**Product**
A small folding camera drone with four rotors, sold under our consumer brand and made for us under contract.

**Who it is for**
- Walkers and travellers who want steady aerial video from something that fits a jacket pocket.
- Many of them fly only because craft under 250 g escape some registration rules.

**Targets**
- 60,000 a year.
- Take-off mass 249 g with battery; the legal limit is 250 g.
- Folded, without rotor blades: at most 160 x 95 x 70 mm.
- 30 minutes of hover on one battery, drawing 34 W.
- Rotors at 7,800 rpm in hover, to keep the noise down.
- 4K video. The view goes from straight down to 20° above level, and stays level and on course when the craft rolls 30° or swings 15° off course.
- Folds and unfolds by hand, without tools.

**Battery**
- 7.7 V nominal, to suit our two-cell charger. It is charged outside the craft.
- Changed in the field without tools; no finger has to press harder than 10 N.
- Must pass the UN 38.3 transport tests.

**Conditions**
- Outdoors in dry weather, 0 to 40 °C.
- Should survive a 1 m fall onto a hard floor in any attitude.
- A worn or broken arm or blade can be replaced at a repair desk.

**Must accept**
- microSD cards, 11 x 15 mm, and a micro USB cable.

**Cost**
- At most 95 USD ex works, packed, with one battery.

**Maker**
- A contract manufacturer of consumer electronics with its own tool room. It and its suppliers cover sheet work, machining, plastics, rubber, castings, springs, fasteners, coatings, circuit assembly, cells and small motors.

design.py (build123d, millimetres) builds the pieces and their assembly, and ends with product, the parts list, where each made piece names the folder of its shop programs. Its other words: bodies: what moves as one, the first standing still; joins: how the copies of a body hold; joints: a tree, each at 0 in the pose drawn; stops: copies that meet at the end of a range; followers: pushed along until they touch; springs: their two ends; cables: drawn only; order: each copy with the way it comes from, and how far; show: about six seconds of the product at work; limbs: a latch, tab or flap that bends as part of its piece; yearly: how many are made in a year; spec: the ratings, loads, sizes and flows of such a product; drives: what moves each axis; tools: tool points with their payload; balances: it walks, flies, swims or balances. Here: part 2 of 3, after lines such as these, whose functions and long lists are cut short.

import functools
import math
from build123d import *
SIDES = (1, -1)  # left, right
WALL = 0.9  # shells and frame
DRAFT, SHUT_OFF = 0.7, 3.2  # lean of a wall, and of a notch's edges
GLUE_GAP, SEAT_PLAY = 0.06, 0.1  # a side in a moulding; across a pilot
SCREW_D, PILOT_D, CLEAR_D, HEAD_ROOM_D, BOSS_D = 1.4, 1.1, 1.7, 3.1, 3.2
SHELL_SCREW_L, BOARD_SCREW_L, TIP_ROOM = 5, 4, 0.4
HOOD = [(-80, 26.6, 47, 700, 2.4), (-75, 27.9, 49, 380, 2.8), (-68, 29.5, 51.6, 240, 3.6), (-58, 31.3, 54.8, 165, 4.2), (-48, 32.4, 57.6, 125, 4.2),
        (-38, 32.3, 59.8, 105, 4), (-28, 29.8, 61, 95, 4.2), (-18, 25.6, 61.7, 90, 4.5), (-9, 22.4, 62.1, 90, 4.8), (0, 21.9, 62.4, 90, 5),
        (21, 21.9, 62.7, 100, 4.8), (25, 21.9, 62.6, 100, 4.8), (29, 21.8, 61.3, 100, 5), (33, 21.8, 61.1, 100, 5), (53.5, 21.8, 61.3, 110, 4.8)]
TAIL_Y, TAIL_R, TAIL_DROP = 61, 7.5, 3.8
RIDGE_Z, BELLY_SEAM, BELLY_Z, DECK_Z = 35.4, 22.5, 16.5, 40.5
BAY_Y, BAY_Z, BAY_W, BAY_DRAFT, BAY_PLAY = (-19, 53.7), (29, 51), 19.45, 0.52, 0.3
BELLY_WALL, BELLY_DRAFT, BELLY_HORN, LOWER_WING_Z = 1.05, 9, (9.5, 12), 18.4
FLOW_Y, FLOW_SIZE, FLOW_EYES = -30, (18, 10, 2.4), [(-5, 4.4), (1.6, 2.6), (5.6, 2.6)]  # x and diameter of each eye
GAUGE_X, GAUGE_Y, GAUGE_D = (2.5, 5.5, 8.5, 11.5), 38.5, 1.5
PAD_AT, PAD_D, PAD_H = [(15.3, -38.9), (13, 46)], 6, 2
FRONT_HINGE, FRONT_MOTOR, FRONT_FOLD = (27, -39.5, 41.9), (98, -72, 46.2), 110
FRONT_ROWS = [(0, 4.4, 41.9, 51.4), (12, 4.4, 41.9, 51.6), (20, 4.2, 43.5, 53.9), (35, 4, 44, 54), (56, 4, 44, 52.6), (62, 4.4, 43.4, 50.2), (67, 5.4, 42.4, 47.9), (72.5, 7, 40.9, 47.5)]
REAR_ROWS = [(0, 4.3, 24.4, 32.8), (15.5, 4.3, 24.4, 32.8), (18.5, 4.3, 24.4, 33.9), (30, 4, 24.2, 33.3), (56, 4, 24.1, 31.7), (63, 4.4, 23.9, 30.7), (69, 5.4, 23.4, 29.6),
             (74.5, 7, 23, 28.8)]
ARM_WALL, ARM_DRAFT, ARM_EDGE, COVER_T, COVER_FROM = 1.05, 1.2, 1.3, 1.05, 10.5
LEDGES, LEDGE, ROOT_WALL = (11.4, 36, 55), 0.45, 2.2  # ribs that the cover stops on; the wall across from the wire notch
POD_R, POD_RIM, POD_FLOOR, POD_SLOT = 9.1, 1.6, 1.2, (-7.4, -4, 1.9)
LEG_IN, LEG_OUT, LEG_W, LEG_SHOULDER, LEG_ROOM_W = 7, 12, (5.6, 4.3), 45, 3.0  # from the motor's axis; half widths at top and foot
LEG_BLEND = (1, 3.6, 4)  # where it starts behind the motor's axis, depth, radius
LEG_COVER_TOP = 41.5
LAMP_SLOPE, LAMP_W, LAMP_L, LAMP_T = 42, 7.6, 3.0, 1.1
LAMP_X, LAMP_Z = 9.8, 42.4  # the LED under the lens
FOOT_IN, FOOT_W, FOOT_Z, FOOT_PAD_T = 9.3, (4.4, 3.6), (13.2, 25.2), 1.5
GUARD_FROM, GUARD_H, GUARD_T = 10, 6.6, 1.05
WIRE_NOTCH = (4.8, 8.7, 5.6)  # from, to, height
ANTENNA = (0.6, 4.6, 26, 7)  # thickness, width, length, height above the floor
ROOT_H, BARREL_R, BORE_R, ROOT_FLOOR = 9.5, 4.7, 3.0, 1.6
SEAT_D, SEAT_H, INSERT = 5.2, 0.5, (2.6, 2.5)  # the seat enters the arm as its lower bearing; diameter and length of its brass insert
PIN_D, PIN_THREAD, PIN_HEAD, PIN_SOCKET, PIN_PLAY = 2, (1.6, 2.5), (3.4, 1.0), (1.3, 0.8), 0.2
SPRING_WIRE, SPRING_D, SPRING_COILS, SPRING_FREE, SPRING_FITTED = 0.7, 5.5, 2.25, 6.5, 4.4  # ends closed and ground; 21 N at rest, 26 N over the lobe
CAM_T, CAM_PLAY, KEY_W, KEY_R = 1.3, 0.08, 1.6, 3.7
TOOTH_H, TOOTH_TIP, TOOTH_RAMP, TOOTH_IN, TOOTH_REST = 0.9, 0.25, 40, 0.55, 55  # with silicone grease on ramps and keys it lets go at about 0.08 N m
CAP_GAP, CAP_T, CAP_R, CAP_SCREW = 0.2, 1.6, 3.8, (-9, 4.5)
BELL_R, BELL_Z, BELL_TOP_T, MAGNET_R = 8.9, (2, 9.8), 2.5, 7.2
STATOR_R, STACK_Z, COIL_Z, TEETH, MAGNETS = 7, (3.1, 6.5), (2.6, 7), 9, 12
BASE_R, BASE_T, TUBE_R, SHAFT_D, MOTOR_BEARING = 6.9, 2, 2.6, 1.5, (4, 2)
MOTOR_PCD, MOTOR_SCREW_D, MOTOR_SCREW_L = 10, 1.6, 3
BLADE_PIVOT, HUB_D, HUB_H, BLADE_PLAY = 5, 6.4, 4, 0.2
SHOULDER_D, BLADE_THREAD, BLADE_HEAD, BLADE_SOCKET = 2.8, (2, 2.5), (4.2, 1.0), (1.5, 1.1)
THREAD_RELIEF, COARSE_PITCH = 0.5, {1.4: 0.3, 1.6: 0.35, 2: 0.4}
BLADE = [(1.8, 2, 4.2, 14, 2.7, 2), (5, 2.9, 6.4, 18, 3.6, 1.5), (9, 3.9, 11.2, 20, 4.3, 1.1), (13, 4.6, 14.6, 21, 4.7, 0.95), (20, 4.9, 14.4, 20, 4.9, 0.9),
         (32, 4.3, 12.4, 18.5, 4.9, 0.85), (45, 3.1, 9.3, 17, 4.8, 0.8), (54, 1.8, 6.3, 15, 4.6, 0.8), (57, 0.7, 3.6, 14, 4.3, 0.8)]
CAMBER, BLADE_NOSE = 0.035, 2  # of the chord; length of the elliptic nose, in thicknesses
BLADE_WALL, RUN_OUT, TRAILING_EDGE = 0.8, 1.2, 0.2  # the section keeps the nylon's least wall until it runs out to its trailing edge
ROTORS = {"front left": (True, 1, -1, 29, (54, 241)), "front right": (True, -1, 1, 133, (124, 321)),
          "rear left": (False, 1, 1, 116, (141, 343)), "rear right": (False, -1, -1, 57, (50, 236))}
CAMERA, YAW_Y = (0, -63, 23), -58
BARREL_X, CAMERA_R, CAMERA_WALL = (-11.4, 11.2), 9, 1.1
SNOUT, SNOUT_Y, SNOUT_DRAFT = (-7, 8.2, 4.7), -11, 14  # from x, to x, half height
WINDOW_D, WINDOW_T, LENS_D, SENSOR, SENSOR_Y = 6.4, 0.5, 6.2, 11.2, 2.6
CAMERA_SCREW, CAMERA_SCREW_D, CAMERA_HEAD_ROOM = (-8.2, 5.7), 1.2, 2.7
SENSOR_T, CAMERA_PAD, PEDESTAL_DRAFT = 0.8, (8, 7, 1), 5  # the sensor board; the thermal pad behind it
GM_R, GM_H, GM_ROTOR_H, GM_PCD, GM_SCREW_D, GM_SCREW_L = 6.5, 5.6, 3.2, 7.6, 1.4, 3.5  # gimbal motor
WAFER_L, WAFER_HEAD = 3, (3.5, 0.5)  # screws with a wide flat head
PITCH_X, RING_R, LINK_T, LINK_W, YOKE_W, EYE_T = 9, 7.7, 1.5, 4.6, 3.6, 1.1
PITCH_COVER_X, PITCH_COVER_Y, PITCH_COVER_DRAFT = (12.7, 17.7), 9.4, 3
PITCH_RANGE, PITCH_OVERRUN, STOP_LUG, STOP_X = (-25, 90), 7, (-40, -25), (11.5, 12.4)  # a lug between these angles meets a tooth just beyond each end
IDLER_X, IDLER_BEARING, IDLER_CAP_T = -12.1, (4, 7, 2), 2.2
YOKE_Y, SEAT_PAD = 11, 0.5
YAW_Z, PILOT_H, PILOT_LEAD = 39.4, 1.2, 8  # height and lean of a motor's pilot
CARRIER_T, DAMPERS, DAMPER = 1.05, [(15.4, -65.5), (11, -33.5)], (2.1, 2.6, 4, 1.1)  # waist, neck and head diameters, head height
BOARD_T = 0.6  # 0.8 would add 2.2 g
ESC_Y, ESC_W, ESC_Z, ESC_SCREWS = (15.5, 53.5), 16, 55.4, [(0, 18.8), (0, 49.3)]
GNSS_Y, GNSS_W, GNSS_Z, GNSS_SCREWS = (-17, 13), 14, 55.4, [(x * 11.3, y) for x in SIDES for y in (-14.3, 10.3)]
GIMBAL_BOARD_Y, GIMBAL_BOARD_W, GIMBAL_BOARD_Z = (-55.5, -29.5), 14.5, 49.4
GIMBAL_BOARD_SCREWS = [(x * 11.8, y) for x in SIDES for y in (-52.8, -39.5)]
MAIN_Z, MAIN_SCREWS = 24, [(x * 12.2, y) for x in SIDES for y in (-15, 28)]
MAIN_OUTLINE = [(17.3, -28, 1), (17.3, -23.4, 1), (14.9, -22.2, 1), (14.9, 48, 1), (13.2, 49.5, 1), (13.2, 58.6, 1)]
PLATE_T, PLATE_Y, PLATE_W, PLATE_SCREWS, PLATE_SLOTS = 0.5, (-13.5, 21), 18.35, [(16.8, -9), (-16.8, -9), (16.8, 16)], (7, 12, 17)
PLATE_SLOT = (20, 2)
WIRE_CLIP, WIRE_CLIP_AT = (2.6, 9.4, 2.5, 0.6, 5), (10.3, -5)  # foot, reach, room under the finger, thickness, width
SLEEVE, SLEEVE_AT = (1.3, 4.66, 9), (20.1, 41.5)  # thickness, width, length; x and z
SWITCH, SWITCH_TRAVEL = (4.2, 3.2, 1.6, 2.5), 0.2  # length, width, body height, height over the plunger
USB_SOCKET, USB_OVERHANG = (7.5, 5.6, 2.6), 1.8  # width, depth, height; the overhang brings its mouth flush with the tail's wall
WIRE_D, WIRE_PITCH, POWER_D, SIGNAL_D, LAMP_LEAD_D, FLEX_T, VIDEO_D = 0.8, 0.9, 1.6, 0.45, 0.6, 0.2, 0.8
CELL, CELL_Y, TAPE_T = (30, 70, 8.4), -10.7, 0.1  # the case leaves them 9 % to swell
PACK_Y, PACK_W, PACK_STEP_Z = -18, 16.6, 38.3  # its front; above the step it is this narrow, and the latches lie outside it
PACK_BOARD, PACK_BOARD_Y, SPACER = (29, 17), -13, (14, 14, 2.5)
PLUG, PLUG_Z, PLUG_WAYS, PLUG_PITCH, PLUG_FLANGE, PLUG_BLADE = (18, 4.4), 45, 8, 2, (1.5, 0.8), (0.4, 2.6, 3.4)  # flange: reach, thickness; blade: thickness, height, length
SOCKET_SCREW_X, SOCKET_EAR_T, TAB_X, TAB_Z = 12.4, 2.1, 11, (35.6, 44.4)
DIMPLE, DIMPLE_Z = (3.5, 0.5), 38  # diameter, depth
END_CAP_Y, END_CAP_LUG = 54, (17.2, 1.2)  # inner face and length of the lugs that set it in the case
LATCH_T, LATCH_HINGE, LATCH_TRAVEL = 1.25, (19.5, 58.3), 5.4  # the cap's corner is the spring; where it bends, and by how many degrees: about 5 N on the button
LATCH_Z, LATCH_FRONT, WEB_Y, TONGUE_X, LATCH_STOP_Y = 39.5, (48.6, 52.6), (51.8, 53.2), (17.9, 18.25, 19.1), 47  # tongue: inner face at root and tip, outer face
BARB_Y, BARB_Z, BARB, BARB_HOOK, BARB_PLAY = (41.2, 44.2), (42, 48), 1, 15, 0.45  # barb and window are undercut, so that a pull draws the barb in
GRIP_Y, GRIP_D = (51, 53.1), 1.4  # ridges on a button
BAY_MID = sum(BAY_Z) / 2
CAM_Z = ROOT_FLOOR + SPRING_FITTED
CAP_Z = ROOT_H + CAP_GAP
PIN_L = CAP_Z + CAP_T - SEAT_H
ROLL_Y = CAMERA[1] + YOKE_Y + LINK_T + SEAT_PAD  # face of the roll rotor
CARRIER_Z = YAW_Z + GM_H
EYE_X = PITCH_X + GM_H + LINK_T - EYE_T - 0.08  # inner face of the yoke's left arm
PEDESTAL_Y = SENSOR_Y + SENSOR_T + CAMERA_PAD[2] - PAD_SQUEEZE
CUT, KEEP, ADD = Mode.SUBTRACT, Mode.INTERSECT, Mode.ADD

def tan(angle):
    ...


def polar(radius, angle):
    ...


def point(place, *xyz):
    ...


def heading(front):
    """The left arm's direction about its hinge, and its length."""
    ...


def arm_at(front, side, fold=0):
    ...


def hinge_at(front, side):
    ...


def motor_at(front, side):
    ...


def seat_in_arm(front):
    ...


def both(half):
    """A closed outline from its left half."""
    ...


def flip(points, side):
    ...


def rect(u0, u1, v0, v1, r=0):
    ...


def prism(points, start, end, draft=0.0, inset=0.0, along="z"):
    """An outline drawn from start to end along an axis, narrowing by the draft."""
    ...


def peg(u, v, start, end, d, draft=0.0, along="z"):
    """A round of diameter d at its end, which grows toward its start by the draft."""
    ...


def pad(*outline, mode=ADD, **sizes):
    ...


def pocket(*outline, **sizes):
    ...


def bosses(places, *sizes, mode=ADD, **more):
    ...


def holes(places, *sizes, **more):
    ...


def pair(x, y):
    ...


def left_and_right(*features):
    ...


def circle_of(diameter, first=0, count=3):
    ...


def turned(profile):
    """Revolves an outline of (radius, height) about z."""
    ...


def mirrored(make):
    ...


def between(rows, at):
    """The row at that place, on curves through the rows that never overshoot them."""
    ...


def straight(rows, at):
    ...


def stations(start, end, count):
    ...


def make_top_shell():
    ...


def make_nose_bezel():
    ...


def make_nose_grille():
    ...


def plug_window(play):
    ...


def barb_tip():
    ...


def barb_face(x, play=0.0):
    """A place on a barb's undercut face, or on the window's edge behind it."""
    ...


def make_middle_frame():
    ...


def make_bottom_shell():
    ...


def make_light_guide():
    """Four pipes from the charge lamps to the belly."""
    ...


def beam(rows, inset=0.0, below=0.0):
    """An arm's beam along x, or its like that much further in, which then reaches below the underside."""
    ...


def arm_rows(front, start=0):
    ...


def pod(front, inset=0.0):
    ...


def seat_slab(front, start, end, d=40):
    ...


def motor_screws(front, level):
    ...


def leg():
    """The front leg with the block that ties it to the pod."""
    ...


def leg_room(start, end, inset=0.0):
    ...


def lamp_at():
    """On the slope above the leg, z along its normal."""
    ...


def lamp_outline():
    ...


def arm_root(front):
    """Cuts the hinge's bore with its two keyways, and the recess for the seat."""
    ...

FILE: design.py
def arm_body(front):
    """Beam, barrel and pod, still solid."""
    rows = arm_rows(front)
    low = rows[0][2]
    add(beam(rows).cut(prism(rect(-1, 2, -6, 6), low - 1, low + 12)))
    bosses([(0, 0)], low, low + ROOT_H, 2 * BARREL_R - 0.2, DRAFT)
    add(pod(front).cut(seat_slab(front, POD_RIM, 9)))
    add(seat_slab(front, POD_RIM, 9, 2 * BELL_R + 1), mode=CUT)


def cover_ledges(front):
    """Ribs in channel and pod that the cover stops on."""
    rows, length = arm_rows(front), heading(front)[1]
    for side in SIDES:
        floor = point(seat_in_arm(front), 0, side * POD_R, 0)[2]
        for s, half, low, top in (*(straight(rows, s) for s in LEDGES), (length, POD_R, rows[-1][2], floor)):
            yield prism(rect(s - WALL / 2, s + WALL / 2, side * (half - ARM_WALL - LEDGE), side * (half - ARM_WALL + 0.3)), low + 0.05 + COVER_T + GLUE_GAP, top - 0.8, -DRAFT)


def arm_rooms(front):
    rows, length = arm_rows(front, BARREL_R - 1), heading(front)[1]
    barrel = peg(0, 0, rows[0][2] + ROOT_H + 1, rows[0][2] - 2, 2 * BARREL_R - 0.4, DRAFT)
    add(beam(rows, ARM_WALL, 1.5).cut(barrel, seat_slab(front, -POD_FLOOR, 9, 2 * POD_R + 0.6)), mode=CUT)
    add(pod(front, ARM_WALL).cut(seat_slab(front, -POD_FLOOR, 9)), mode=CUT)
    add(peg(length, 0, rows[-1][3] + 4, rows[-1][3] - 4, 2 * BASE_R + 1.2, 2) & seat_slab(front, 0, 9), mode=CUT)
    holes(motor_screws(front, -POD_FLOOR / 2), rows[-1][2] + 1, rows[-1][3] + 1, MOTOR_SCREW_D + 0.3)
    holes([(length, 0)], rows[-1][2] + 1, rows[-1][3] + 1, 4)
    pocket(rect(length + POD_SLOT[0], length + POD_SLOT[1], -POD_SLOT[2], POD_SLOT[2], 0.6), rows[-1][2] + 1, rows[-1][3] + 1)
    add(list(cover_ledges(front)))
    arm_root(front)


def leg_blend():
    """The pod's front wall, which sweeps down into the leg. The rear wall stays high, to pass over the wing when the arm is folded."""
    length, low, (start, depth, r) = heading(True)[1], FRONT_ROWS[-1][2] - 0.1, LEG_BLEND
    end = length + LEG_IN + 0.3
    side_view = [(length + start, low + 0.02), (end - 1.5, low - 1, r), (end, low - depth), (end + 0.5, low - depth), (end + 0.5, low + 0.02)]
    outer = 2 * POD_R - 0.3 + 20.2 * tan(1)
    wall = peg(length, 0, low + 1, low - depth - 1, outer - 2 * (depth + 1) * tan(1), 1).cut(peg(length, 0, low - depth - 2, low + 1, outer - 2 * ARM_WALL, 1))
    return wall & prism(side_view, -12, 0, along="y")


@functools.cache
def make_front_left_arm():
    low = FRONT_ROWS[0][2]
    with BuildPart() as arm:
        arm_body(True)
        arm_rooms(True)
        add(leg().cut(prism(rect(-8, 8, -9, 9), 0, 6).moved(lamp_at()), seat_slab(True, POD_RIM - 0.05, 9), seat_slab(True, -POD_FLOOR / 2, 9, 2 * POD_R - 1)))
        add(leg_blend())
        half = FRONT_ROWS[0][1]
        add(prism(rect(2, COVER_FROM - 0.3, 0.4 - half, ROOT_WALL - half), low, low + ROOT_H - 0.9, -DRAFT).cut(peg(0, 0, low - 1, low + 12, 2 * BARREL_R - 1)))
        add(leg_room(-1, FRONT_MOTOR[2] - POD_FLOOR - 1.8), mode=CUT)  # for the antenna
        add(prism(lamp_outline(), 40, 52) & prism(rect(-8, 8, -9, 9), -LAMP_T, 1).moved(lamp_at()), mode=CUT)
        x0, x1 = lamp_outline()[0][0], lamp_outline()[1][0]
        pocket(rect(x0 + 0.05, x1 - 1.15, -2, 2), 52, FRONT_ROWS[-1][2] + 1)
        start, end, height = WIRE_NOTCH
        pocket(rect(start, end, 2.5, 6), low - 1, low + height, SHUT_OFF)
    return arm.part


def foot_outline(top):
    return both([(FOOT_W[1], FOOT_Z[0], 1), (FOOT_W[0], REAR_ROWS[-1][2] - 0.1), *([(FOOT_W[0] - 0.1, top, 0.6)] if top else [])])


def guard_window(inset=0.0):
    low = REAR_ROWS[0][2]
    return prism(rect(1.1, GUARD_FROM + 0.5, -6.5, -2.1), low - 1, low + GUARD_H - inset, SHUT_OFF, inset)


@functools.cache
def make_rear_left_arm():
    low, length, pod_low = REAR_ROWS[0][2], heading(False)[1], REAR_ROWS[-1][2] - 0.1
    with BuildPart() as arm:
        arm_body(False)
        side_view = [(length + FOOT_IN, FOOT_Z[0] - 1), (length + LEG_OUT - 0.4, FOOT_Z[0] - 1), (length + LEG_OUT, pod_low), (length + LEG_OUT - 0.1, FOOT_Z[1], 1),
                     (length + 7, FOOT_Z[1] + 2.6), (length + 7, pod_low + 0.05), (length + FOOT_IN - 0.15, pod_low + 0.05)]
        add(prism(side_view, -9, 9, along="y") & prism(foot_outline(FOOT_Z[1] + 3), length, length + 15, along="x"))
        arm_rooms(False)
        add(guard_window().cut(peg(0, 0, low + ROOT_H, low - 2, 2 * BARREL_R - 0.3, DRAFT)), mode=CUT)  # for the wires
    return arm.part


def make_front_right_arm():
    return mirrored(make_front_left_arm)


def make_rear_right_arm():
    return mirrored(make_rear_left_arm)


def cover_side_view(front, thickness=COVER_T):
    rows, length = arm_rows(front, COVER_FROM), heading(front)[1]
    line = [*((s, low + 0.05) for s, _, low, _ in rows), (length + 20, rows[-1][2] + 0.05)]
    return [*line, *((s, z + thickness) for s, z in reversed(line))]


def arm_cover(front):
    """Closes beam and pod from below; the motor's screws are reached through it."""
    with BuildPart() as cover:
        add(beam(arm_rows(front, COVER_FROM - 1), ARM_WALL + GLUE_GAP, 1.5))
        add(pod(front, ARM_WALL + GLUE_GAP))
        pad(cover_side_view(front), -12, 12, along="y", mode=KEEP)
        holes(motor_screws(front, -POD_FLOOR - 3), 0, 60, 3.6)
    return cover.part


def make_front_arm_cover():
    with BuildPart() as cover:
        add(arm_cover(True))
        pocket(rect(heading(True)[1] + LEG_IN - 0.5, 99, -9, 9), 0, 60)  # clears the leg
    return cover.part


def make_rear_arm_cover():
    with BuildPart() as cover:
        add(arm_cover(False))
        holes([(x, -y) for x, y in motor_screws(False, -POD_FLOOR - 3)], 0, 60, 3.6)  # one cover serves both sides
    return cover.part


def make_leg_cover():
    """Closes the leg's inner side and its end."""
    length, top = heading(True)[1], LEG_COVER_TOP
    face = length + LEG_IN
    with BuildPart() as cover:
        add(leg_room(0, top, GLUE_GAP))
        pad([(face + 0.6, 0), (face + 9, 0), (face + 9, COVER_T + 0.1), (face + 0.6 + COVER_T, COVER_T + 0.2), (face + COVER_T, top), (face, top)], -9, 9, along="y", mode=KEEP)
    return cover.part


def make_lamp_lens():
    with BuildPart() as lens:
        pad(lamp_outline(), 40, 52, inset=GLUE_GAP)
        add(prism(rect(-8, 8, -9, 9), -LAMP_T, 0.15).moved(lamp_at()), mode=KEEP)
    return lens.part


def foot_pad_outline():
    return both([(FOOT_W[1], 0, 1), (FOOT_W[0], REAR_ROWS[-1][2] - FOOT_Z[0], 0.8)])


def make_foot_pad():
    with BuildPart() as rubber:
        pad(foot_pad_outline(), 0, FOOT_PAD_T)
    return rubber.part


def make_wire_guard():
    """The black shield over the wires at a rear arm's root."""
    half, out = REAR_ROWS[0][1] - 0.1, BARREL_R + 1.05 + GUARD_T
    with BuildPart() as guard:
        pad([(GUARD_FROM, -half), (GUARD_FROM, -half + GUARD_T), (6.5, -half + GUARD_T, 3), (2.4, -out + GUARD_T, 3), (-1.5, -out + GUARD_T), (-1.5, -out), (2.7, -out, 3), (6.8, -half, 3)],
            0, GUARD_H / 2 - 0.05, DRAFT, -0.03)
        mirror(about=Plane.XY)
    return guard.part


# ---------------------------------------------------------------- folding hinge

def tooth_foot():
    return TOOTH_TIP + TOOTH_H / tan(TOOTH_RAMP)


def make_hinge_cam():
    """Slides in the arm's keyways; the spring presses its ridge on the cap's lobes."""
    with BuildPart() as cam:
        with BuildSketch():
            Circle(BORE_R - CAM_PLAY)
            Rectangle(2 * (KEY_R - CAM_PLAY), KEY_W - 2 * CAM_PLAY)
        extrude(amount=CAM_T)
        add(prism(both([(tooth_foot(), CAM_T), (TOOTH_TIP, CAM_T + TOOTH_H)]), -5, 5, along="x") & peg(0, 0, 0, 5, 2 * (BORE_R - 0.15)))
        holes([(0, 0)], -1, 5, PIN_D + PIN_PLAY)
    return cam.part


def make_hinge_cap():
    valley = CAM_Z + CAM_T + 2 * TOOTH_H - TOOTH_IN
    ex, ey = CAP_SCREW
    with BuildPart() as cap:
        pad([(CAP_R, -CAP_R, CAP_R - 0.3), (CAP_R, CAP_R, CAP_R - 0.3), (-3, CAP_R, 2), (ex + 1, ey + 1.9, 1.5), (ex - 1.9, ey + 1.9, 1.5), (ex - 1.9, -ey - 1.9, 1.5), (ex + 1, -ey - 1.9, 1.5), (-3, -CAP_R, 2)],
            CAP_Z, CAP_Z + CAP_T)
        bosses([(0, 0)], CAP_Z + 0.1, valley, 2 * BORE_R - 0.06)
        apex = (TOOTH_TIP - (TOOTH_H - TOOTH_IN) / tan(TOOTH_RAMP)) / polar(1, TOOTH_REST)[1]  # the ramps touch the ridge when the arm is open
        dx, dy = polar(12, TOOTH_REST)
        for side in SIDES:
            add(prism(flip([(apex, 0), (apex + dx, -dy), (apex + dx, dy)], side), valley, valley - TOOTH_H, 90 - TOOTH_RAMP) & peg(0, 0, 0, 12, 2 * BORE_R - 0.2))
        holes([(0, 0)], 0, 15, PIN_D + PIN_PLAY)
        holes([(ex, v * ey) for v in SIDES], 0, 15, CLEAR_D)
    return cap.part


def shoulder_profile(thread, shoulder, top, head):
    """The shoulder stands on z = 0."""
    (size, length), (d, h) = thread, head
    return [(0, -length), (size / 2 - 0.2, -length), (size / 2, 0.2 - length), (size / 2, 0), (shoulder / 2, 0), (shoulder / 2, top), (d / 2, top),
            (d / 2, top + h - 0.4), (d / 2 - 0.5, top + h), (0, top + h)]


def shoulder_screw(profile, socket):
    with BuildPart() as screw:
        turned(profile)
        with BuildSketch(Plane.XY.offset(profile[-1][1])):
            RegularPolygon(socket[0] / 2, 6, major_radius=False)
        extrude(amount=-socket[1], mode=CUT)
    return screw.part


def pin_profile():
    return shoulder_profile(PIN_THREAD, PIN_D, PIN_L, PIN_HEAD)


def make_hinge_pin():
    """A shoulder screw, M1.6: it draws the cap down against the spring, and comes out to change an arm."""
    return shoulder_screw(pin_profile(), PIN_SOCKET)


def make_hinge_insert():
    with BuildPart() as insert:
        bosses([(0, 0)], 0, -INSERT[1], INSERT[0])
        holes([(0, 0)], 1, -INSERT[1] - 1, PIN_THREAD[0])
        holes([(0, 0)], 1, -THREAD_RELIEF, PIN_THREAD[0] + 0.05)  # takes the run-out of the pin's thread
    return insert.part


def make_hinge_spring():
    with BuildPart() as spring:
        with BuildSketch():
            Circle(SPRING_D / 2)
            Circle(SPRING_D / 2 - SPRING_WIRE, mode=CUT)
        extrude(amount=SPRING_FITTED)
    return spring.part


# ---------------------------------------------------------------- rotors

def make_motor_base():
    with BuildPart() as base:
        with BuildSketch():
            Circle(BASE_R)
            with PolarLocations(BASE_R, 3, 60):
                Circle(3.4, mode=CUT)
        extrude(amount=BASE_T)
        bosses([(0, 0)], 0, COIL_Z[1], 2 * TUBE_R)
        holes(circle_of(MOTOR_PCD), -1, BASE_T + 1, MOTOR_SCREW_D)
        holes([(0, 0)], -1, 10, MOTOR_BEARING[0] - 0.6)
        for start, end in ((-1, 0.8 + MOTOR_BEARING[1]), (10, COIL_Z[1] - MOTOR_BEARING[1])):
            holes([(0, 0)], start, end, MOTOR_BEARING[0])
    return base.part


def make_motor_windings():
    with BuildPart() as stator:
        with BuildSketch(Plane.XY.offset(STACK_Z[0])):
            Circle(STATOR_R)
            Circle(STATOR_R - 0.7, mode=CUT)
            with PolarLocations(STATOR_R, TEETH, 180 / TEETH):
                Rectangle(2, 0.9, mode=CUT)
            Circle(TUBE_R + 1.1)
            Circle(TUBE_R, mode=CUT)
        extrude(amount=STACK_Z[1] - STACK_Z[0])
        with BuildSketch(Plane.XY.offset(COIL_Z[0])):
            with PolarLocations(STATOR_R - 2, TEETH):
                Rectangle(2.9, 2.3)
        extrude(amount=COIL_Z[1] - COIL_Z[0])
    return stator.part


def make_motor_bell():
    low, top = BELL_Z
    with BuildPart() as bell:
        turned([(MAGNET_R + 1, low), (BELL_R, low), (BELL_R, top - 0.4), (BELL_R - 0.4, top), (0, top), (0, 0.2), (SHAFT_D / 2, 0.2), (SHAFT_D / 2, COIL_Z[1] + 0.05),
                (1.2, COIL_Z[1] + 0.05), (1.2, top - BELL_TOP_T), (MAGNET_R + 1, top - BELL_TOP_T)])
        with BuildSketch(Plane.XY.offset(STACK_Z[0])):
            with PolarLocations(MAGNET_R + 0.6, MAGNETS):
                Rectangle(1.1, 3)
        extrude(amount=STACK_Z[1] - STACK_Z[0])
        with BuildSketch(Plane.XY.offset(top)):  # four windows between the spokes
            Circle(BELL_R - 1.1)
            Circle(2.4, mode=CUT)
            Rectangle(2 * BELL_R, 3.4, mode=CUT)
            Rectangle(1.2, 2 * BELL_R, mode=CUT)
        extrude(amount=-BELL_TOP_T - 0.01, mode=CUT)
        holes(pair(BLADE_PIVOT, 0), top + 1, top - BELL_TOP_T - 0.1, BLADE_THREAD[0])
        holes(pair(BLADE_PIVOT, 0), top + 1, top - THREAD_RELIEF, BLADE_THREAD[0] + 0.1)
    return bell.part


def ring(bore, outer, width):
    with BuildPart() as part:
        with BuildSketch():
            Circle(outer / 2)
            Circle(bore / 2, mode=CUT)
        extrude(amount=width)
    return part.part


def make_motor_bearing():
    return ring(SHAFT_D + 0.06, *MOTOR_BEARING)


def camber_line(span):
    """From the leading to the trailing edge."""
    lead, chord, pitch, z, _ = between(BLADE, span)
    dy, dz = polar(chord, pitch)
    return Edge.make_three_point_arc((span, lead, z), (span, lead - 0.42 * dy, z - 0.42 * dz + CAMBER * chord), (span, lead - dy, z - dz))


def blade_spans():
    return [BLADE[0][0], 3.4, *stations(5, 17, 7), *stations(21, 53, 9), 55.3, BLADE[-1][0]]

def aerofoil(span):
    """A thin cambered section with a round nose and a sharp tail."""
    camber, thick = camber_line(span), between(BLADE, span)[-1]
    nose, tail = min(BLADE_NOSE * thick, 0.35 * camber.length), camber.length - RUN_OUT
    rows = [(nose * (1 - c), thick * s) for c, s in (polar(1, angle) for angle in (0, 30, 60, 90))]  # distance from the leading edge, thickness
    rows += [*((nose + (tail - nose) * u, thick - (thick - BLADE_WALL) * u * u) for u in (0.2, 0.6, 1)), (camber.length, TRAILING_EDGE)]
    upper, lower = ([camber @ (s / camber.length) + (camber % (s / camber.length)).cross(Vector(side * t / 2, 0, 0)) for s, t in rows] for side in SIDES)
    return Face(Wire([Edge.make_spline(upper[3::-1] + lower[1:4], tangents=[upper[3] - upper[4], lower[4] - lower[3]], parameters=list(range(7))),
                      Edge.make_three_point_arc(lower[3], lower[5], lower[6]), *Wire.make_polygon([*lower[6:], *upper[:5:-1]], close=False).edges(),
                      Edge.make_three_point_arc(upper[6], upper[5], upper[3])]))


@functools.cache
def make_anticlockwise_blade():
    sections = [aerofoil(span) for span in blade_spans()]
    with BuildPart() as blade:
        loft(sections)
        turned([(0, 0), (HUB_D / 2 - 0.1, 0), (HUB_D / 2, HUB_H / 2), (HUB_D / 2 - 0.05, HUB_H - 0.5), (HUB_D / 2 - 0.5, HUB_H), (0, HUB_H)])
        holes([(0, 0)], HUB_H + 1, -1, SHOULDER_D + BLADE_PLAY)
    return blade.part


def make_clockwise_blade():
    return mirrored(make_anticlockwise_blade)


def blade_screw_profile():
    return shoulder_profile(BLADE_THREAD, SHOULDER_D, HUB_H + BLADE_PLAY, BLADE_HEAD)


def make_blade_screw():
    """A shoulder screw, M2."""
    return shoulder_screw(blade_screw_profile(), BLADE_SOCKET)


# ---------------------------------------------------------------- gimbal

def make_gimbal_stator():
    """Base with three tapped holes, coils and bearing tube; the base's face is z = 0."""
    base = GM_H - GM_ROTOR_H - 0.3
    with BuildPart() as stator:
        turned([(1.55, 0), (GM_R, 0), (GM_R, base), (GM_R - 1.7, base), (GM_R - 1.7, GM_H - 1.6), (1.55, GM_H - 1.6)])
        holes(circle_of(GM_PCD, 90), -1, base + 0.2, GM_SCREW_D)
    return stator.part


def make_gimbal_rotor():
    """Bell with magnet ring and hollow shaft."""
    with BuildPart() as rotor:
        turned([(0.8, 0.2), (1.5, 0.2), (1.5, GM_H - 1.55), (GM_R - 1.5, GM_H - 1.55), (GM_R - 1.5, GM_H - GM_ROTOR_H), (GM_R, GM_H - GM_ROTOR_H), (GM_R, GM_H), (0.8, GM_H)])
        holes(circle_of(GM_PCD, 90), GM_H + 1, GM_H - 1.6, GM_SCREW_D)
    return rotor.part


def camera_body(way_y, inset=0.0):
    """The barrel's half on that side of its axis, with the snout in front."""
    x0, x1 = BARREL_X
    ends = prism(rect(x0 + inset, x1 - inset * 1.4, -14, 14), -way_y * inset, way_y * 14, 1, along="y")
    barrel = peg(0, 0, -20, 20, 2 * (CAMERA_R - inset), along="x") & ends
    if way_y > 0:
        return barrel
    a, b, half = SNOUT
    snout = prism(rect(a, b, -half, half, 2.2), SNOUT_Y + inset, -2, -SNOUT_DRAFT, inset * (1.03 - tan(SNOUT_DRAFT)), along="y")
    return barrel.fuse(snout).clean()


def camera_half(way_y, seat_half, boss_d, boss_draft):
    add(camera_body(way_y))
    add(camera_body(way_y, CAMERA_WALL), mode=CUT)
    seat = prism(rect(BARREL_X[0] + 0.5, BARREL_X[0] + IDLER_BEARING[2] + 0.8, -seat_half, seat_half), 0, way_y * 9, -1, along="y")
    add([part & camera_body(way_y, CAMERA_WALL / 2) for part in (seat, *(peg(u, v, way_y * 9, 0, boss_d, boss_draft, along="y") for u, v in camera_screws()))])  # bearing seat, screw bosses
    holes([(0, 0)], BARREL_X[0] - 1, BARREL_X[0] + IDLER_BEARING[2], IDLER_BEARING[1] + 2 * GLUE_GAP, along="x")
    holes([(0, 0)], BARREL_X[0] - 1, BARREL_X[0] + 4, IDLER_BEARING[1] - 1.2, along="x")


def camera_screws():
    return [(CAMERA_SCREW[0], v * CAMERA_SCREW[1]) for v in SIDES]


def make_camera_front():
    a, b, half = SNOUT
    with BuildPart() as front:
        camera_half(-1, 5, 2.8, DRAFT)
        holes([(0, 0)], BARREL_X[1] + 1, PITCH_X - 0.3, 2 * (GM_R + GLUE_GAP), along="x")
        holes(camera_screws(), 1, -3.6, 0.95, DRAFT, along="y")
        pocket(rect(a, b, -half, half, 2.2), SNOUT_Y - 1, SNOUT_Y + 0.15, inset=0.7, along="y")
        holes([(0, 0)], SNOUT_Y - 1, SNOUT_Y + 0.15 + WINDOW_T, WINDOW_D + 0.4 + 2 * GLUE_GAP, along="y")
        holes([(0, 0)], SNOUT_Y - 1, SNOUT_Y + 2, LENS_D + 2 * GLUE_GAP, along="y")
    return front.part


def pitch_screws():
    """Behind the pitch axis, above it and below it, as (y, z)."""
    return circle_of(GM_PCD)


def pedestal(inset=0.0):
    """Reaches from the back's wall to the thermal pad; or its like that much further in."""
    width, height, _ = CAMERA_PAD
    return prism(rect(-width / 2 - 0.5, width / 2 + 0.5, -height / 2 - 0.5, height / 2 + 0.5, 2), PEDESTAL_Y + inset, CAMERA_R + 1, -PEDESTAL_DRAFT, inset * (1 - tan(PEDESTAL_DRAFT)), along="y")


def stop_sector(start, end, inner, outer):
    return [polar(inner, start), polar(outer, start), polar(outer, end), polar(inner, end)]


@functools.cache
def camera_casting():
    (y, z), face = pitch_screws()[1], PITCH_X - LINK_T
    with BuildPart() as back:
        camera_half(1, CAMERA_R, CAMERA_HEAD_ROOM + 2 * CAMERA_WALL, 2)
        holes(camera_screws(), 10, 1.1, CAMERA_HEAD_ROOM, 2, along="y")
        add(pedestal() & camera_body(1, CAMERA_WALL / 2))  # takes the sensor's heat to the skin
        add(pedestal(CAMERA_WALL), mode=CUT)

        # a wall with a tongue that the pitch rotor is screwed to, its pilot, and the stop lug
        wall = prism([(face - (v - y) * tan(1.5), v) for v in (-5, 10)] + [(PITCH_X + 1.2, 10), (PITCH_X + 1.2, -5)], -10, 10)
        add(wall & prism(rect(0, 12, -12, 12), 0, 12, along="x") & peg(0, 0, 0, 12, 2 * CAMERA_R - CAMERA_WALL, along="x"))
        add(wall & prism([(0.1, -z - 2.1), (0.1, z + 2.1), (y - 2, z + 1.9, 1.9), (y - 2, -z - 1.9, 1.9)], 0, PITCH_X, along="x"))
        holes([(0, 0)], BARREL_X[1] + 1, PITCH_X, 2 * GM_R + SEAT_PLAY, 3, along="x")
        pad(stop_sector(*STOP_LUG, GM_R + 0.4, CAMERA_R - 0.7), STOP_X[1], BARREL_X[1] - 0.5, -3, along="x")
    return back.part


def make_camera_back():
    """Of aluminium: it is the sensor's heat sink and carries the pitch rotor."""
    with BuildPart() as back:
        add(camera_casting())
        holes(camera_screws(), 2, -1, CAMERA_SCREW_D + 0.2, along="y")
        holes(pitch_screws()[1:], PITCH_X + 1, PITCH_X - 3, GM_SCREW_D + 0.2, along="x")
    return back.part


def make_camera_window():
    with BuildPart() as glass:
        Cylinder(WINDOW_D / 2 + 0.2, WINDOW_T, align=(Align.CENTER, Align.CENTER, Align.MIN))
    return glass.part


def make_camera_module():
    """Lens, holder and sensor board."""
    half, tip = SENSOR / 2, SNOUT_Y + 0.25 + WINDOW_T
    with BuildPart() as module:
        pad(rect(-half, half, -half, half, 0.8), SENSOR_Y, SENSOR_Y + SENSOR_T, along="y")
        pad(rect(-half + 0.7, half - 0.7, -half + 0.7, half - 0.7, 1), SENSOR_Y, -1, along="y")
        bosses([(0, 0)], -1, -6.5, LENS_D + 1.6, along="y")
        bosses([(0, 0)], -6.5, tip, LENS_D, along="y")
        holes([(0, 0)], tip - 0.01, tip + 0.6, 2.4, 60, along="y")
    return module.part


def yoke_plan():
    back, outer = YOKE_Y + LINK_T, EYE_X + EYE_T
    return [(EYE_X, -10), (outer, -10), (outer, back, 3.7), (IDLER_X - LINK_T, back, 3.7), (IDLER_X - LINK_T, -10), (IDLER_X, -10), (IDLER_X, YOKE_Y, 2.2), (EYE_X, YOKE_Y, 2.6)]


def yoke_arm(r, start, end, extra=0.0, draft=0.0):
    """An eye round the pitch axis and the arm behind it, drawn along x: that much larger at its end, and growing toward its start by the draft."""
    tangent = math.degrees(math.atan2(YOKE_W, YOKE_Y) + math.acos(r / math.hypot(YOKE_W, YOKE_Y)))

    def outline(x, more):
        (ty, tz), (dy, dz) = polar(r + more, tangent), polar(more, tangent)
        y, z = YOKE_Y + dy, YOKE_W + dz
        p = [Vector(x, *q) for q in ((ty, tz), (-r - more, 0), (ty, -tz), (y, -z), (y + 4, -z), (y + 4, z), (y, z))]
        return Wire([Edge.make_three_point_arc(*p[:3]), *(Edge.make_line(a, b) for a, b in zip(p[2:], p[3:] + p[:1]))])
    if not draft:
        return Solid.extrude(Face(outline(start, extra)), Vector(end - start, 0, 0))
    return Solid.make_loft([outline(start, extra + (end - start) * tan(draft)), outline(end, extra)], ruled=True)


@functools.cache
def yoke_casting():
    back, seat = YOKE_Y + LINK_T, PITCH_X + GM_H
    with BuildPart() as yoke:
        for end in (10, -10):
            pad(yoke_plan(), 0, end, 1, -0.12)
        add(yoke_arm(RING_R, -25, 0).fuse(yoke_arm(GM_R, 0, 25), peg(0, 0, YOKE_Y - 1, back + 1, 2 * GM_R, along="y")).clean(), mode=KEEP)
        bosses([(0, 0)], back - 0.5, back + SEAT_PAD, 2 * GM_R - 1, along="y")
        bosses([(0, 0)], seat, EYE_X + 0.5, 2 * GM_R - 1, along="x")  # flat for the pitch stator
    return yoke.part


def make_roll_yoke():
    with BuildPart() as yoke:
        add(yoke_casting())
        holes(pitch_screws(), EYE_X - 1, EYE_X + 3, GM_SCREW_D + 0.2, along="x")
        holes([(0, 0)], IDLER_X + 1, IDLER_X - 3, IDLER_BEARING[0], along="x")
        holes(circle_of(GM_PCD, 90), YOKE_Y - 1, YOKE_Y + 4, GM_SCREW_D + 0.2, along="y")
    return yoke.part


def make_pitch_cover():
    """A cup over the pitch motor's base and the yoke's arm; its two teeth stop the camera's lug."""
    rim, face = PITCH_COVER_X
    with BuildPart() as cover:
        add(yoke_arm(GM_R, rim, face, CAMERA_WALL, PITCH_COVER_DRAFT))
        pad(rect(-12, PITCH_COVER_Y, -12, 12), rim - 1, face + 1, along="x", mode=KEEP)
        chamfer(cover.faces().sort_by(Axis.X)[-1].edges(), 0.5)
        for lug, end, away in zip(STOP_LUG, PITCH_RANGE, (-1, 1)):
            at = lug + end + away * PITCH_OVERRUN
            add(prism(stop_sector(at, at + away * 18, GM_R - 1, GM_R + 3), STOP_X[0], rim + 0.1, along="x") & yoke_arm(GM_R, 0, face, CAMERA_WALL + 0.2))
        add(yoke_arm(GM_R, STOP_X[0] - 1, face - 1, 0, PITCH_COVER_DRAFT), mode=CUT)
        bosses([(0, 0)], face - 0.5, PITCH_X + GM_H + LINK_T + 0.04, 2, 5, along="x")  # stops on the yoke
    return cover.part


def make_idler_cap():
    """Its slotted spigot is the camera's second journal and leads the video cable in."""
    x, (bore, _, width) = IDLER_X - LINK_T - 0.14, IDLER_BEARING
    with BuildPart() as cap:
        bosses([(0, 0)], x, x - IDLER_CAP_T, 2 * RING_R - 0.6, 4, along="x")
        fillet(cap.faces().sort_by(Axis.X)[0].edges(), 1)
        holes([(0, 0)], x + 1, x - IDLER_CAP_T + 1.1, 2 * RING_R - 2.8, along="x")
        bosses([(0, 0)], x - IDLER_CAP_T + 1, BARREL_X[0] + width, bore - 2 * GLUE_GAP, along="x")
        holes([(0, 0)], 0, x - IDLER_CAP_T + 1.1, 1.8, 0.6, along="x")
        pocket(rect(0, 12, -0.6, 0.6), 0, x - IDLER_CAP_T + 1.1, 0.6, along="x")
    return cap.part


@functools.cache
def yaw_casting():
    face, low, floor, rim = ROLL_Y + GM_H + SEAT_PAD, CAMERA[2], YAW_Z - LINK_T + 0.08, YAW_Z + PILOT_H
    side_view = [(YAW_Y - 10, floor), (face, floor, 2), (face, low - 9), (face + LINK_T, low - 9), (face + LINK_T, floor + LINK_T, 3.2), (YAW_Y + RING_R + 0.5, rim), (YAW_Y - 10, rim)]
    with BuildPart() as arm:
        for end in (10, -10):
            pad(side_view, 0, end, 1, -0.12, along="x")
        add(prism(rect(-LINK_W, LINK_W, YAW_Y, face + 4), low, 50).fuse(peg(0, YAW_Y, floor - 1, 50, 2 * RING_R + 0.2), peg(0, low, face - 1, face + 4, 2 * GM_R, along="y")).clean(), mode=KEEP)
        bosses([(0, low)], face + 0.5, face - SEAT_PAD, 2 * GM_R - 1, along="y")
        holes([(0, YAW_Y)], rim + 1, YAW_Z, 2 * GM_R + SEAT_PLAY, PILOT_LEAD)  # the yaw rotor's pilot
    return arm.part


def yaw_screws():
    return [(x, YAW_Y + y) for x, y in circle_of(GM_PCD, -90)]


def roll_screws():
    return [(x, CAMERA[2] + z) for x, z in circle_of(GM_PCD, 90)]


def make_yaw_arm():
    with BuildPart() as arm:
        add(yaw_casting())
        holes(yaw_screws(), YAW_Z + 1, YAW_Z - 3, GM_SCREW_D + 0.2)
        holes(roll_screws(), ROLL_Y + GM_H - 1, ROLL_Y + GM_H + 4, GM_SCREW_D + 0.2, along="y")
    return arm.part


def make_gimbal_carrier():
    """Stands on four dampers; the yaw motor hangs under it."""
    (fx, fy), (rx, ry) = DAMPERS
    top, eye = CARRIER_Z + CARRIER_T, DAMPER[2] / 2 + 1
    with BuildPart() as carrier:
        pad(both([(7, fy - 0.5, 3), (fx + eye, fy - eye - 0.8, 2.6), (fx + eye, fy + eye, 2.6), (rx + eye, fy + 7, 2), (rx + eye, ry + eye, 2.6), (rx - eye, ry + eye, 2), (5, ry - 1, 2)]), CARRIER_Z, top)
        bosses([(0, YAW_Y)], CARRIER_Z + 0.5, CARRIER_Z + LINK_T, GM_PCD + 4.5, 5)
        pilot = peg(0, YAW_Y, CARRIER_Z + 0.1, CARRIER_Z - PILOT_H, 2 * RING_R + 0.2, 1)
        add(pilot.cut(peg(0, YAW_Y, CARRIER_Z - 2, CARRIER_Z, 2 * GM_R + SEAT_PLAY, PILOT_LEAD), prism(rect(-2.5, 2.5, YAW_Y, 0), CARRIER_Z - 2, CARRIER_Z)))  # open behind for the motor's tail
        for side in SIDES:
            pad(rect(side * 11.2, side * 12.4, GIMBAL_BOARD_SCREWS[0][1], GIMBAL_BOARD_SCREWS[1][1]), top - 0.1, top + 1.6, 1)
        bosses(GIMBAL_BOARD_SCREWS, top - 0.1, GIMBAL_BOARD_Z, BOSS_D, DRAFT)
        holes(GIMBAL_BOARD_SCREWS, GIMBAL_BOARD_Z + 1, GIMBAL_BOARD_Z + BOARD_T - BOARD_SCREW_L - TIP_ROOM, PILOT_D, DRAFT)
        holes([p for at in DAMPERS for p in pair(*at)], CARRIER_Z - 1, top + 0.2, DAMPER[1])
        holes([(x, YAW_Y + y) for x, y in circle_of(GM_PCD, 90)], CARRIER_Z - 1, top + 1, GM_SCREW_D + 0.2)
        holes([(0, YAW_Y)], CARRIER_Z - 1, top + 1, 3.2)
        pocket(rect(-7.5, 7.5, -49, -38, 2), CARRIER_Z - 1, top + 1)
    return carrier.part


def make_damper():
    """Soft silicone with a slender waist: the gimbal bounces on the four at about 60 Hz, under half the rotors' speed."""
    waist, neck, head, head_h = (DAMPER[0] / 2, DAMPER[1] / 2, DAMPER[2] / 2, DAMPER[3])
    gap = CARRIER_Z - DECK_Z
    with BuildPart() as damper:
        turned([(0, -WALL - head_h), (neck - 0.2, -WALL - head_h), (head, -WALL - 0.3), (head, -WALL), (neck, -WALL), (neck, 0), (head, 0), (head, 0.6), (waist, 0.8, 0.4), (waist, gap - 0.8, 0.4), (head, gap - 0.6), (head, gap), (neck, gap),
                (neck, gap + CARRIER_T), (head, gap + CARRIER_T), (head, gap + CARRIER_T + 0.3), (neck - 0.2, gap + CARRIER_T + head_h), (0, gap + CARRIER_T + head_h)])
    return damper.part


# ---------------------------------------------------------------- battery

def pack_section():
    wide, low, top = BAY_W - BAY_PLAY, BAY_Z[0] + BAY_PLAY, BAY_Z[1] - BAY_PLAY
    return both([(wide, low, 2.3), (wide, PACK_STEP_Z, 1.2), (PACK_W, PACK_STEP_Z, 0.3), (PACK_W, top, 1.8)])


def pack(inset, start, end):
    """The case's outside, which tapers with the bay, or its like that much further in."""
    return prism(pack_section(), start, end, BAY_DRAFT, inset + (BAY_Y[1] - start) * tan(BAY_DRAFT), along="y")


def latch_stop():
    """The tongue lies against this wedge at the end of its travel."""
    def pressed(y):
        return straight([(BARB_Y[0], TONGUE_X[1]), (WEB_Y[1], TONGUE_X[0])], y)[1] - (LATCH_HINGE[1] - y) * tan(LATCH_TRAVEL)
    plan = [(PACK_W - 0.4, LATCH_STOP_Y), (pressed(LATCH_STOP_Y), LATCH_STOP_Y), (pressed(END_CAP_Y), END_CAP_Y), (PACK_W - 0.4, END_CAP_Y)]
    return prism(plan, *BARB_Z) & prism(rect(0, 30, BARB_Z[0] + 0.4, BARB_Z[1] - 0.4), END_CAP_Y, LATCH_STOP_Y - 1, DRAFT, along="y")


def make_battery_case():
    """A cup that the end cap shuts all round."""
    with BuildPart() as case:
        add(pack(0, END_CAP_Y, PACK_Y))
        add(pack(WALL, END_CAP_Y + 1, PACK_Y + WALL), mode=CUT)
        add(left_and_right(latch_stop()))
        bosses([(0, DIMPLE_Z)], PACK_Y + 0.5, PACK_Y + WALL + DIMPLE[1], DIMPLE[0] + 1.6, 20, along="y")
        holes([(0, DIMPLE_Z)], PACK_Y - 0.1, PACK_Y + DIMPLE[1], DIMPLE[0], 20, along="y")  # the gate's scar lies below the face
        pocket(plug_window(GLUE_GAP), PACK_Y - 1, PACK_Y + 2, along="y")
        holes(pair(SOCKET_SCREW_X, PLUG_Z), PACK_Y - 1, PACK_Y + 2, GM_SCREW_D + 0.2, along="y")
    return case.part


def end_cap_skin(inset=0.0, draft=DRAFT):
    """The tail's outline from the buttons back, or its like that much further in; it has that inset at the latches' foot."""
    half, foot = HOOD[-1][1] + 0.25, BAY_Z[0] - 1
    return prism(both([(half, 40), (half, TAIL_Y, TAIL_R)]), foot, BAY_Z[1] + 1, draft, inset - (LATCH_Z - foot) * tan(draft))


def latch_hollow():
    """Parts the left latch from the wall round the cells."""
    return end_cap_skin(LATCH_T, -DRAFT) & prism(rect(PACK_W, 30, 30, 70), BAY_Z[1], LATCH_Z - 0.5, DRAFT)


def button_side_view(back):
    top = BAY_Z[1] - BAY_PLAY
    return [(LATCH_FRONT[1], LATCH_Z), (back, LATCH_Z + 0.02), (back, top), (LATCH_FRONT[0], top), (LATCH_FRONT[0], top - 0.4)]


def left_latch():
    """The button with its ridges, the web, and the tongue with its barb."""
    (root, tip, out), skin = TONGUE_X, HOOD[-1][1] + 0.25
    ridges = [peg(skin - 0.1, y, LATCH_Z - 1, BAY_Z[1], GRIP_D, DRAFT) for y in GRIP_Y]
    button = end_cap_skin().fuse(*ridges).cut(latch_hollow()) & prism(button_side_view(END_CAP_Y + 0.01), out, 30, along="x")
    barb_x, barb_y = barb_tip()
    plan = [(root, WEB_Y[1]), (tip, BARB_Y[0]), (out + 0.1, BARB_Y[0]), (barb_x, barb_y - 0.5), (barb_x, barb_y), barb_face(out), (out, WEB_Y[0]), (skin - 0.6, WEB_Y[0]), (skin - 0.6, WEB_Y[1])]
    return [button, prism(plan, BARB_Z[0] - 0.2, BARB_Z[1], 0.55) & prism(rect(0, 30, BARB_Z[0], 60), WEB_Y[1] + 0.1, BARB_Y[0] - 1, 0.55, along="y")]


def make_battery_end_cap():
    """A cup with the case's section, inside the tail's skin. The skin's upper corners are cut free as latches."""
    low, top = BAY_Z[0] + BAY_PLAY, BAY_Z[1] - BAY_PLAY
    lug_x, lug_l = END_CAP_LUG
    with BuildPart() as cap:
        add(end_cap_skin())
        pad(rect(-30, 30, low, top), END_CAP_Y, TAIL_Y + 1, DRAFT, along="y", mode=KEEP)
        between_lugs = prism(rect(-lug_x, lug_x, 20, 60), END_CAP_Y - 2, TAIL_Y, DRAFT, along="y")
        add(pack(WALL + GLUE_GAP, END_CAP_Y + 0.1, END_CAP_Y - lug_l).cut(between_lugs))
        add(end_cap_skin(WALL) & prism(pack_section(), END_CAP_Y - 1, TAIL_Y, DRAFT, WALL, along="y") & between_lugs, mode=CUT)
        corner = end_cap_skin(WALL) & prism(rect(BAY_W - BAY_PLAY, 30, low + WALL, PACK_STEP_Z - WALL), END_CAP_Y - 1, TAIL_Y, DRAFT, along="y")
        slit = prism(rect(PACK_W + 0.14, 30, PACK_STEP_Z, LATCH_Z), END_CAP_Y - 1, TAIL_Y + 1, DRAFT, along="y")
        add(left_and_right(corner, slit, latch_hollow()), mode=CUT)
        add(left_and_right(*left_latch()))
    return cap.part


def block(length, width, height, radius=0.0):
    with BuildPart() as part:
        pad(rect(-length / 2, length / 2, -width / 2, width / 2, radius), 0, height)
    return part.part


def make_cell():
    width, length, thick = CELL
    with BuildPart() as cell:
        pad(rect(-width / 2, width / 2, 0, thick, 1.5), 0, length, along="y")
    return cell.part


def blade_places():
    return [(k - (PLUG_WAYS - 1) / 2) * PLUG_PITCH for k in range(PLUG_WAYS)]


def socket_depth():
    return PACK_BOARD_Y - BOARD_T - PACK_Y


def make_battery_socket():
    """Eight sprung slots with lead-ins, and two tapped ears that are screwed to the case's front wall; it stands on the pack's board."""
    depth, (thick, height, _) = socket_depth(), PLUG_BLADE
    with BuildPart() as socket:
        add(block(*PLUG, depth))
        pad(rect(-SOCKET_SCREW_X - 2, SOCKET_SCREW_X + 2, -2, 2, 1.5), depth - WALL, depth - WALL - SOCKET_EAR_T)
        holes(pair(SOCKET_SCREW_X, 0), depth, 0, GM_SCREW_D)
        for x in blade_places():
            slot = rect(x - thick, x + thick, -height / 2 - 0.25, height / 2 + 0.25)
            pocket(slot, depth + 1, 0.5)
            pocket(slot, depth - 0.5, depth + 0.01, -30)
    return socket.part


def make_battery_plug():
    """Eight pointed blades; a flange on each side of the bay's front wall takes the push and the pull."""
    (width, height), (reach, flange), (thick, tall, length) = PLUG, PLUG_FLANGE, PLUG_BLADE
    with BuildPart() as plug:
        pad(rect(-width / 2, width / 2, -height / 2, height / 2), 0.1, -WALL - 0.3, along="y")
        for start, end in ((0.02, flange), (-WALL - 0.2, -WALL - 2)):
            pad(rect(-width / 2 - reach, width / 2 + reach, -height / 2 - 0.6, height / 2), start, end, along="y")
        tip = flange + length
        for x in blade_places():
            pad([(0, -tall / 2), (tip - 0.6, -tall / 2), (tip, 0.4 - tall / 2), (tip, tall / 2 - 0.4), (tip - 0.6, tall / 2), (0, tall / 2)], x - thick / 2, x + thick / 2, along="x")
    return plug.part


# ---------------------------------------------------------------- boards and small bought parts

def board(outline, screws):
    with BuildPart() as laminate:
        pad(outline, 0, BOARD_T)
        if screws:
            holes(screws, -1, BOARD_T + 1, CLEAR_D)
    return laminate.part


def speed_controller_outline():
    return rect(-ESC_W, ESC_W, *ESC_Y, 2)


def satellite_outline():
    return rect(-GNSS_W, GNSS_W, *GNSS_Y, 2)


def gimbal_board_outline():
    return rect(-GIMBAL_BOARD_W, GIMBAL_BOARD_W, *GIMBAL_BOARD_Y, 2)


def pack_board_outline():
    return rect(-PACK_BOARD[0] / 2, PACK_BOARD[0] / 2, -PACK_BOARD[1] / 2, PACK_BOARD[1] / 2, 1.5)


def make_speed_controller_board():
    return board(speed_controller_outline(), ESC_SCREWS)


def make_satellite_board():
    return board(satellite_outline(), flip(GNSS_SCREWS, -1))


def make_gimbal_board():
    return board(gimbal_board_outline(), GIMBAL_BOARD_SCREWS)


def make_main_board():
    return board(both(MAIN_OUTLINE), MAIN_SCREWS)


def make_battery_board():
    return board(pack_board_outline(), [])


def plate_outline():
    return rect(-PLATE_W, PLATE_W, *PLATE_Y, 1.5)


def make_heat_plate():
    with BuildPart() as plate:
        pad(plate_outline(), 0, PLATE_T)
        holes(PLATE_SCREWS, -1, 2, CLEAR_D)
        with BuildSketch():
            with Locations(*((0, y) for y in PLATE_SLOTS)):
                SlotOverall(*PLATE_SLOT)
        extrude(amount=PLATE_T, mode=CUT)
    return plate.part


def make_flow_sensor():
    with BuildPart() as module:
        add(block(*FLOW_SIZE, 1))
        for x, d in FLOW_EYES:
            bosses([(x, 0)], 0, 0.2 - BELLY_WALL, d - 0.3)
    return module.part


def make_power_switch():
    length, width, body, _ = SWITCH
    with BuildPart() as switch:
        add(block(length, width, body))
        holes([(0, 0)], body + 1, 0.6, 2.06)
    return switch.part


def make_switch_plunger():
    with BuildPart() as plunger:
        bosses([(0, 0)], 0.6 + SWITCH_TRAVEL, SWITCH[3], 2)
    return plunger.part


def make_usb_socket():
    """Its mouth points to the tail."""
    width, depth, height = USB_SOCKET
    with BuildPart() as socket:
        add(block(width, depth, height))
        pocket(rect(0.3 - width / 2, width / 2 - 0.3, 0.3, height - 0.3), 0.8 - depth / 2, depth / 2 + 1, along="y")
        pad(rect(-1.9, 1.9, 1, 1.6), 0.5 - depth / 2, depth / 2 - 0.5, along="y")  # tongue with the contacts
    return socket.part


def make_wire_sleeve():
    """Shrunk on a rear motor's three wires and bonded in the wall's gap: it takes their pull and keeps them out of the bay."""
    thick, width, length = SLEEVE
    with BuildPart() as sleeve:
        add(block(thick, width, length, 0.45))
        pocket(rect(-WIRE_D / 2 - 0.03, WIRE_D / 2 + 0.03, 0.25 - width / 2, width / 2 - 0.25, 0.3), -1, length + 1)
    return sleeve.part


def make_wire_clip():
    """Stuck on the frame's roof; its finger holds the front motor's wires, on the left the two battery leads too."""
    foot, reach, under, thick, width = WIRE_CLIP
    with BuildPart() as clip:
        pad([(0, 0), (foot, 0), (foot, under, 0.3), (reach - 1, under - 0.3), (reach, under - 0.7), (reach, under + thick - 0.4, 0.3), (0, under + thick, 0.8)], -width / 2, width / 2, along="y")
    return clip.part


def make_belly_pad():
    with BuildPart() as rubber:
        bosses([(0, 0)], 0, -PAD_H, PAD_D)
        fillet(rubber.edges().sort_by(Axis.Z)[0], 0.8)
    return rubber.part


def pan_screw(d, length, head_d, head_h, tip):
    """A pan head screw with a cross recess; the head bears on z = 0."""
    with BuildPart() as screw:
        turned([(0, -length), (d / 2 - tip[0], -length), (d / 2, tip[1] - length), (d / 2, 0), (head_d / 2, 0), (head_d / 2, 0.55 * head_h), (0.35 * head_d, head_h), (0, head_h)])
        with BuildSketch(Plane.XY.offset(head_h)):
            Rectangle(0.55 * head_d, 0.12 * head_d)
            Rectangle(0.12 * head_d, 0.55 * head_d)
        extrude(amount=-0.6 * head_h, mode=CUT)
    return screw.part


def tapping_screw(d, length):
    return pan_screw(d, length, 1.9 * d, 0.83 * d, (0.4 * d, 0.8 * d))


# ---------------------------------------------------------------- where each copy stands

CORNERS = [(front, side) for front, side, *_ in ROTORS.values()]
GIMBAL = Pos(*CAMERA)
FACE_DOWN = Rot(0, 180, 0)
YAW_MOTOR = Pos(0, YAW_Y, CARRIER_Z) * FACE_DOWN
YAW_ROTOR = YAW_MOTOR * Rot(0, 0, 180)
ROLL_MOTOR = Pos(0, ROLL_Y + GM_H, CAMERA[2]) * Rot(90, 0, 0)
PITCH_MOTOR = GIMBAL * Pos(PITCH_X + GM_H, 0, 0) * Rot(0, -90, 0)
PACK_FACE = Pos(0, PACK_BOARD_Y, BAY_MID) * Rot(90, 0, 0)


def bell_at(name):
    front, side, _, angle, _ = ROTORS[name]
    return Pos(motor_at(front, side).position) * Rot(0, 0, angle)


def pivot_at(name, k):
    return bell_at(name) * Rot(0, 0, 180 * k) * Pos(BLADE_PIVOT, 0, BELL_Z[1])


def blade_at(name, k):
    return Pos(pivot_at(name, k).position) * Rot(0, 0, ROTORS[name][4][k])


def cam_at(front, side):
    return hinge_at(front, side) * Rot(0, 0, -TOOTH_REST * side) * Pos(0, 0, CAM_Z)


if __name__ == "__main__":
    base, windings, bell, bearing = make_motor_base(), make_motor_windings(), make_motor_bell(), make_motor_bearing()
    blade = {1: make_anticlockwise_blade(), -1: make_clockwise_blade()}
    blade_screw, cam, cap, pin, spring = make_blade_screw(), make_hinge_cam(), make_hinge_cap(), make_hinge_pin(), make_hinge_spring()
    front_cover, rear_cover, leg_cover, lens, foot_pad, guard = make_front_arm_cover(), make_rear_arm_cover(), make_leg_cover(), make_lamp_lens(), make_foot_pad(), make_wire_guard()
    stator, rotor, damper, cell, belly_pad = make_gimbal_stator(), make_gimbal_rotor(), make_damper(), make_cell(), make_belly_pad()
    shell_screw, board_screw, camera_screw = tapping_screw(SCREW_D, SHELL_SCREW_L), tapping_screw(SCREW_D, BOARD_SCREW_L), tapping_screw(CAMERA_SCREW_D, BOARD_SCREW_L)
    motor_screw, gimbal_screw = pan_screw(MOTOR_SCREW_D, MOTOR_SCREW_L, 3.2, 1.3, (0.2, 0.2)), pan_screw(GM_SCREW_D, GM_SCREW_L, 2, 0.6, (0.15, 0.15))
    wafer_screw, insert = pan_screw(GM_SCREW_D, WAFER_L, *WAFER_HEAD, (0.15, 0.15)), make_hinge_insert()
    antenna, lamp, clip, sleeve = block(*ANTENNA[:3]), block(1, 2, 0.8), make_wire_clip(), make_wire_sleeve()
    front_length, rear_length = heading(True)[1], heading(False)[1]
    assembly = Compound(children=[
        make_middle_frame(),  # Middle frame-1
        make_top_shell(),  # Top shell-1
        make_bottom_shell(),  # Bottom shell-1
        make_nose_bezel(),  # Nose bezel-1
        make_nose_grille(),  # Nose grille-1
        Pos(GAUGE_X[0], GAUGE_Y, BELLY_Z) * make_light_guide(),  # Light guide-1
        Pos(0, FLOW_Y, BELLY_Z + BELLY_WALL) * make_flow_sensor(),  # Downward sensor-1
        *[Pos(x, y, BELLY_Z) * belly_pad for at in PAD_AT for x, y in pair(*at)],  # Belly pad
        arm_at(True, 1) * make_front_left_arm(),  # Front left arm-1
        arm_at(True, -1) * make_front_right_arm(),  # Front right arm-1
        arm_at(False, 1) * make_rear_left_arm(),  # Rear left arm-1
        arm_at(False, -1) * make_rear_right_arm(),  # Rear right arm-1
        *[arm_at(True, side) * front_cover for side in SIDES],  # Front arm cover
        *[arm_at(False, side) * rear_cover for side in SIDES],  # Rear arm cover
        *[arm_at(True, side) * leg_cover for side in SIDES],  # Leg cover
        *[arm_at(True, side) * lens for side in SIDES],  # Lamp lens
        *[arm_at(True, side) * Pos(front_length + LAMP_X, 0, LAMP_Z) * lamp for side in SIDES],  # Arm lamp
        *[arm_at(True, side) * Pos(front_length + LEG_OUT - 1.7 - ANTENNA[3] * tan(0.55), 0, ANTENNA[3]) * Rot(0, -0.55, 0) * Pos(-ANTENNA[0] / 2, 0, 0) * antenna for side in SIDES],  # Antenna
        *[arm_at(False, side) * Pos(rear_length + FOOT_IN - FOOT_PAD_T - 0.15, 0, FOOT_Z[0] - 0.2) * Rot(90, 0, 0) * Rot(0, 90, 0) * foot_pad for side in SIDES],  # Foot pad
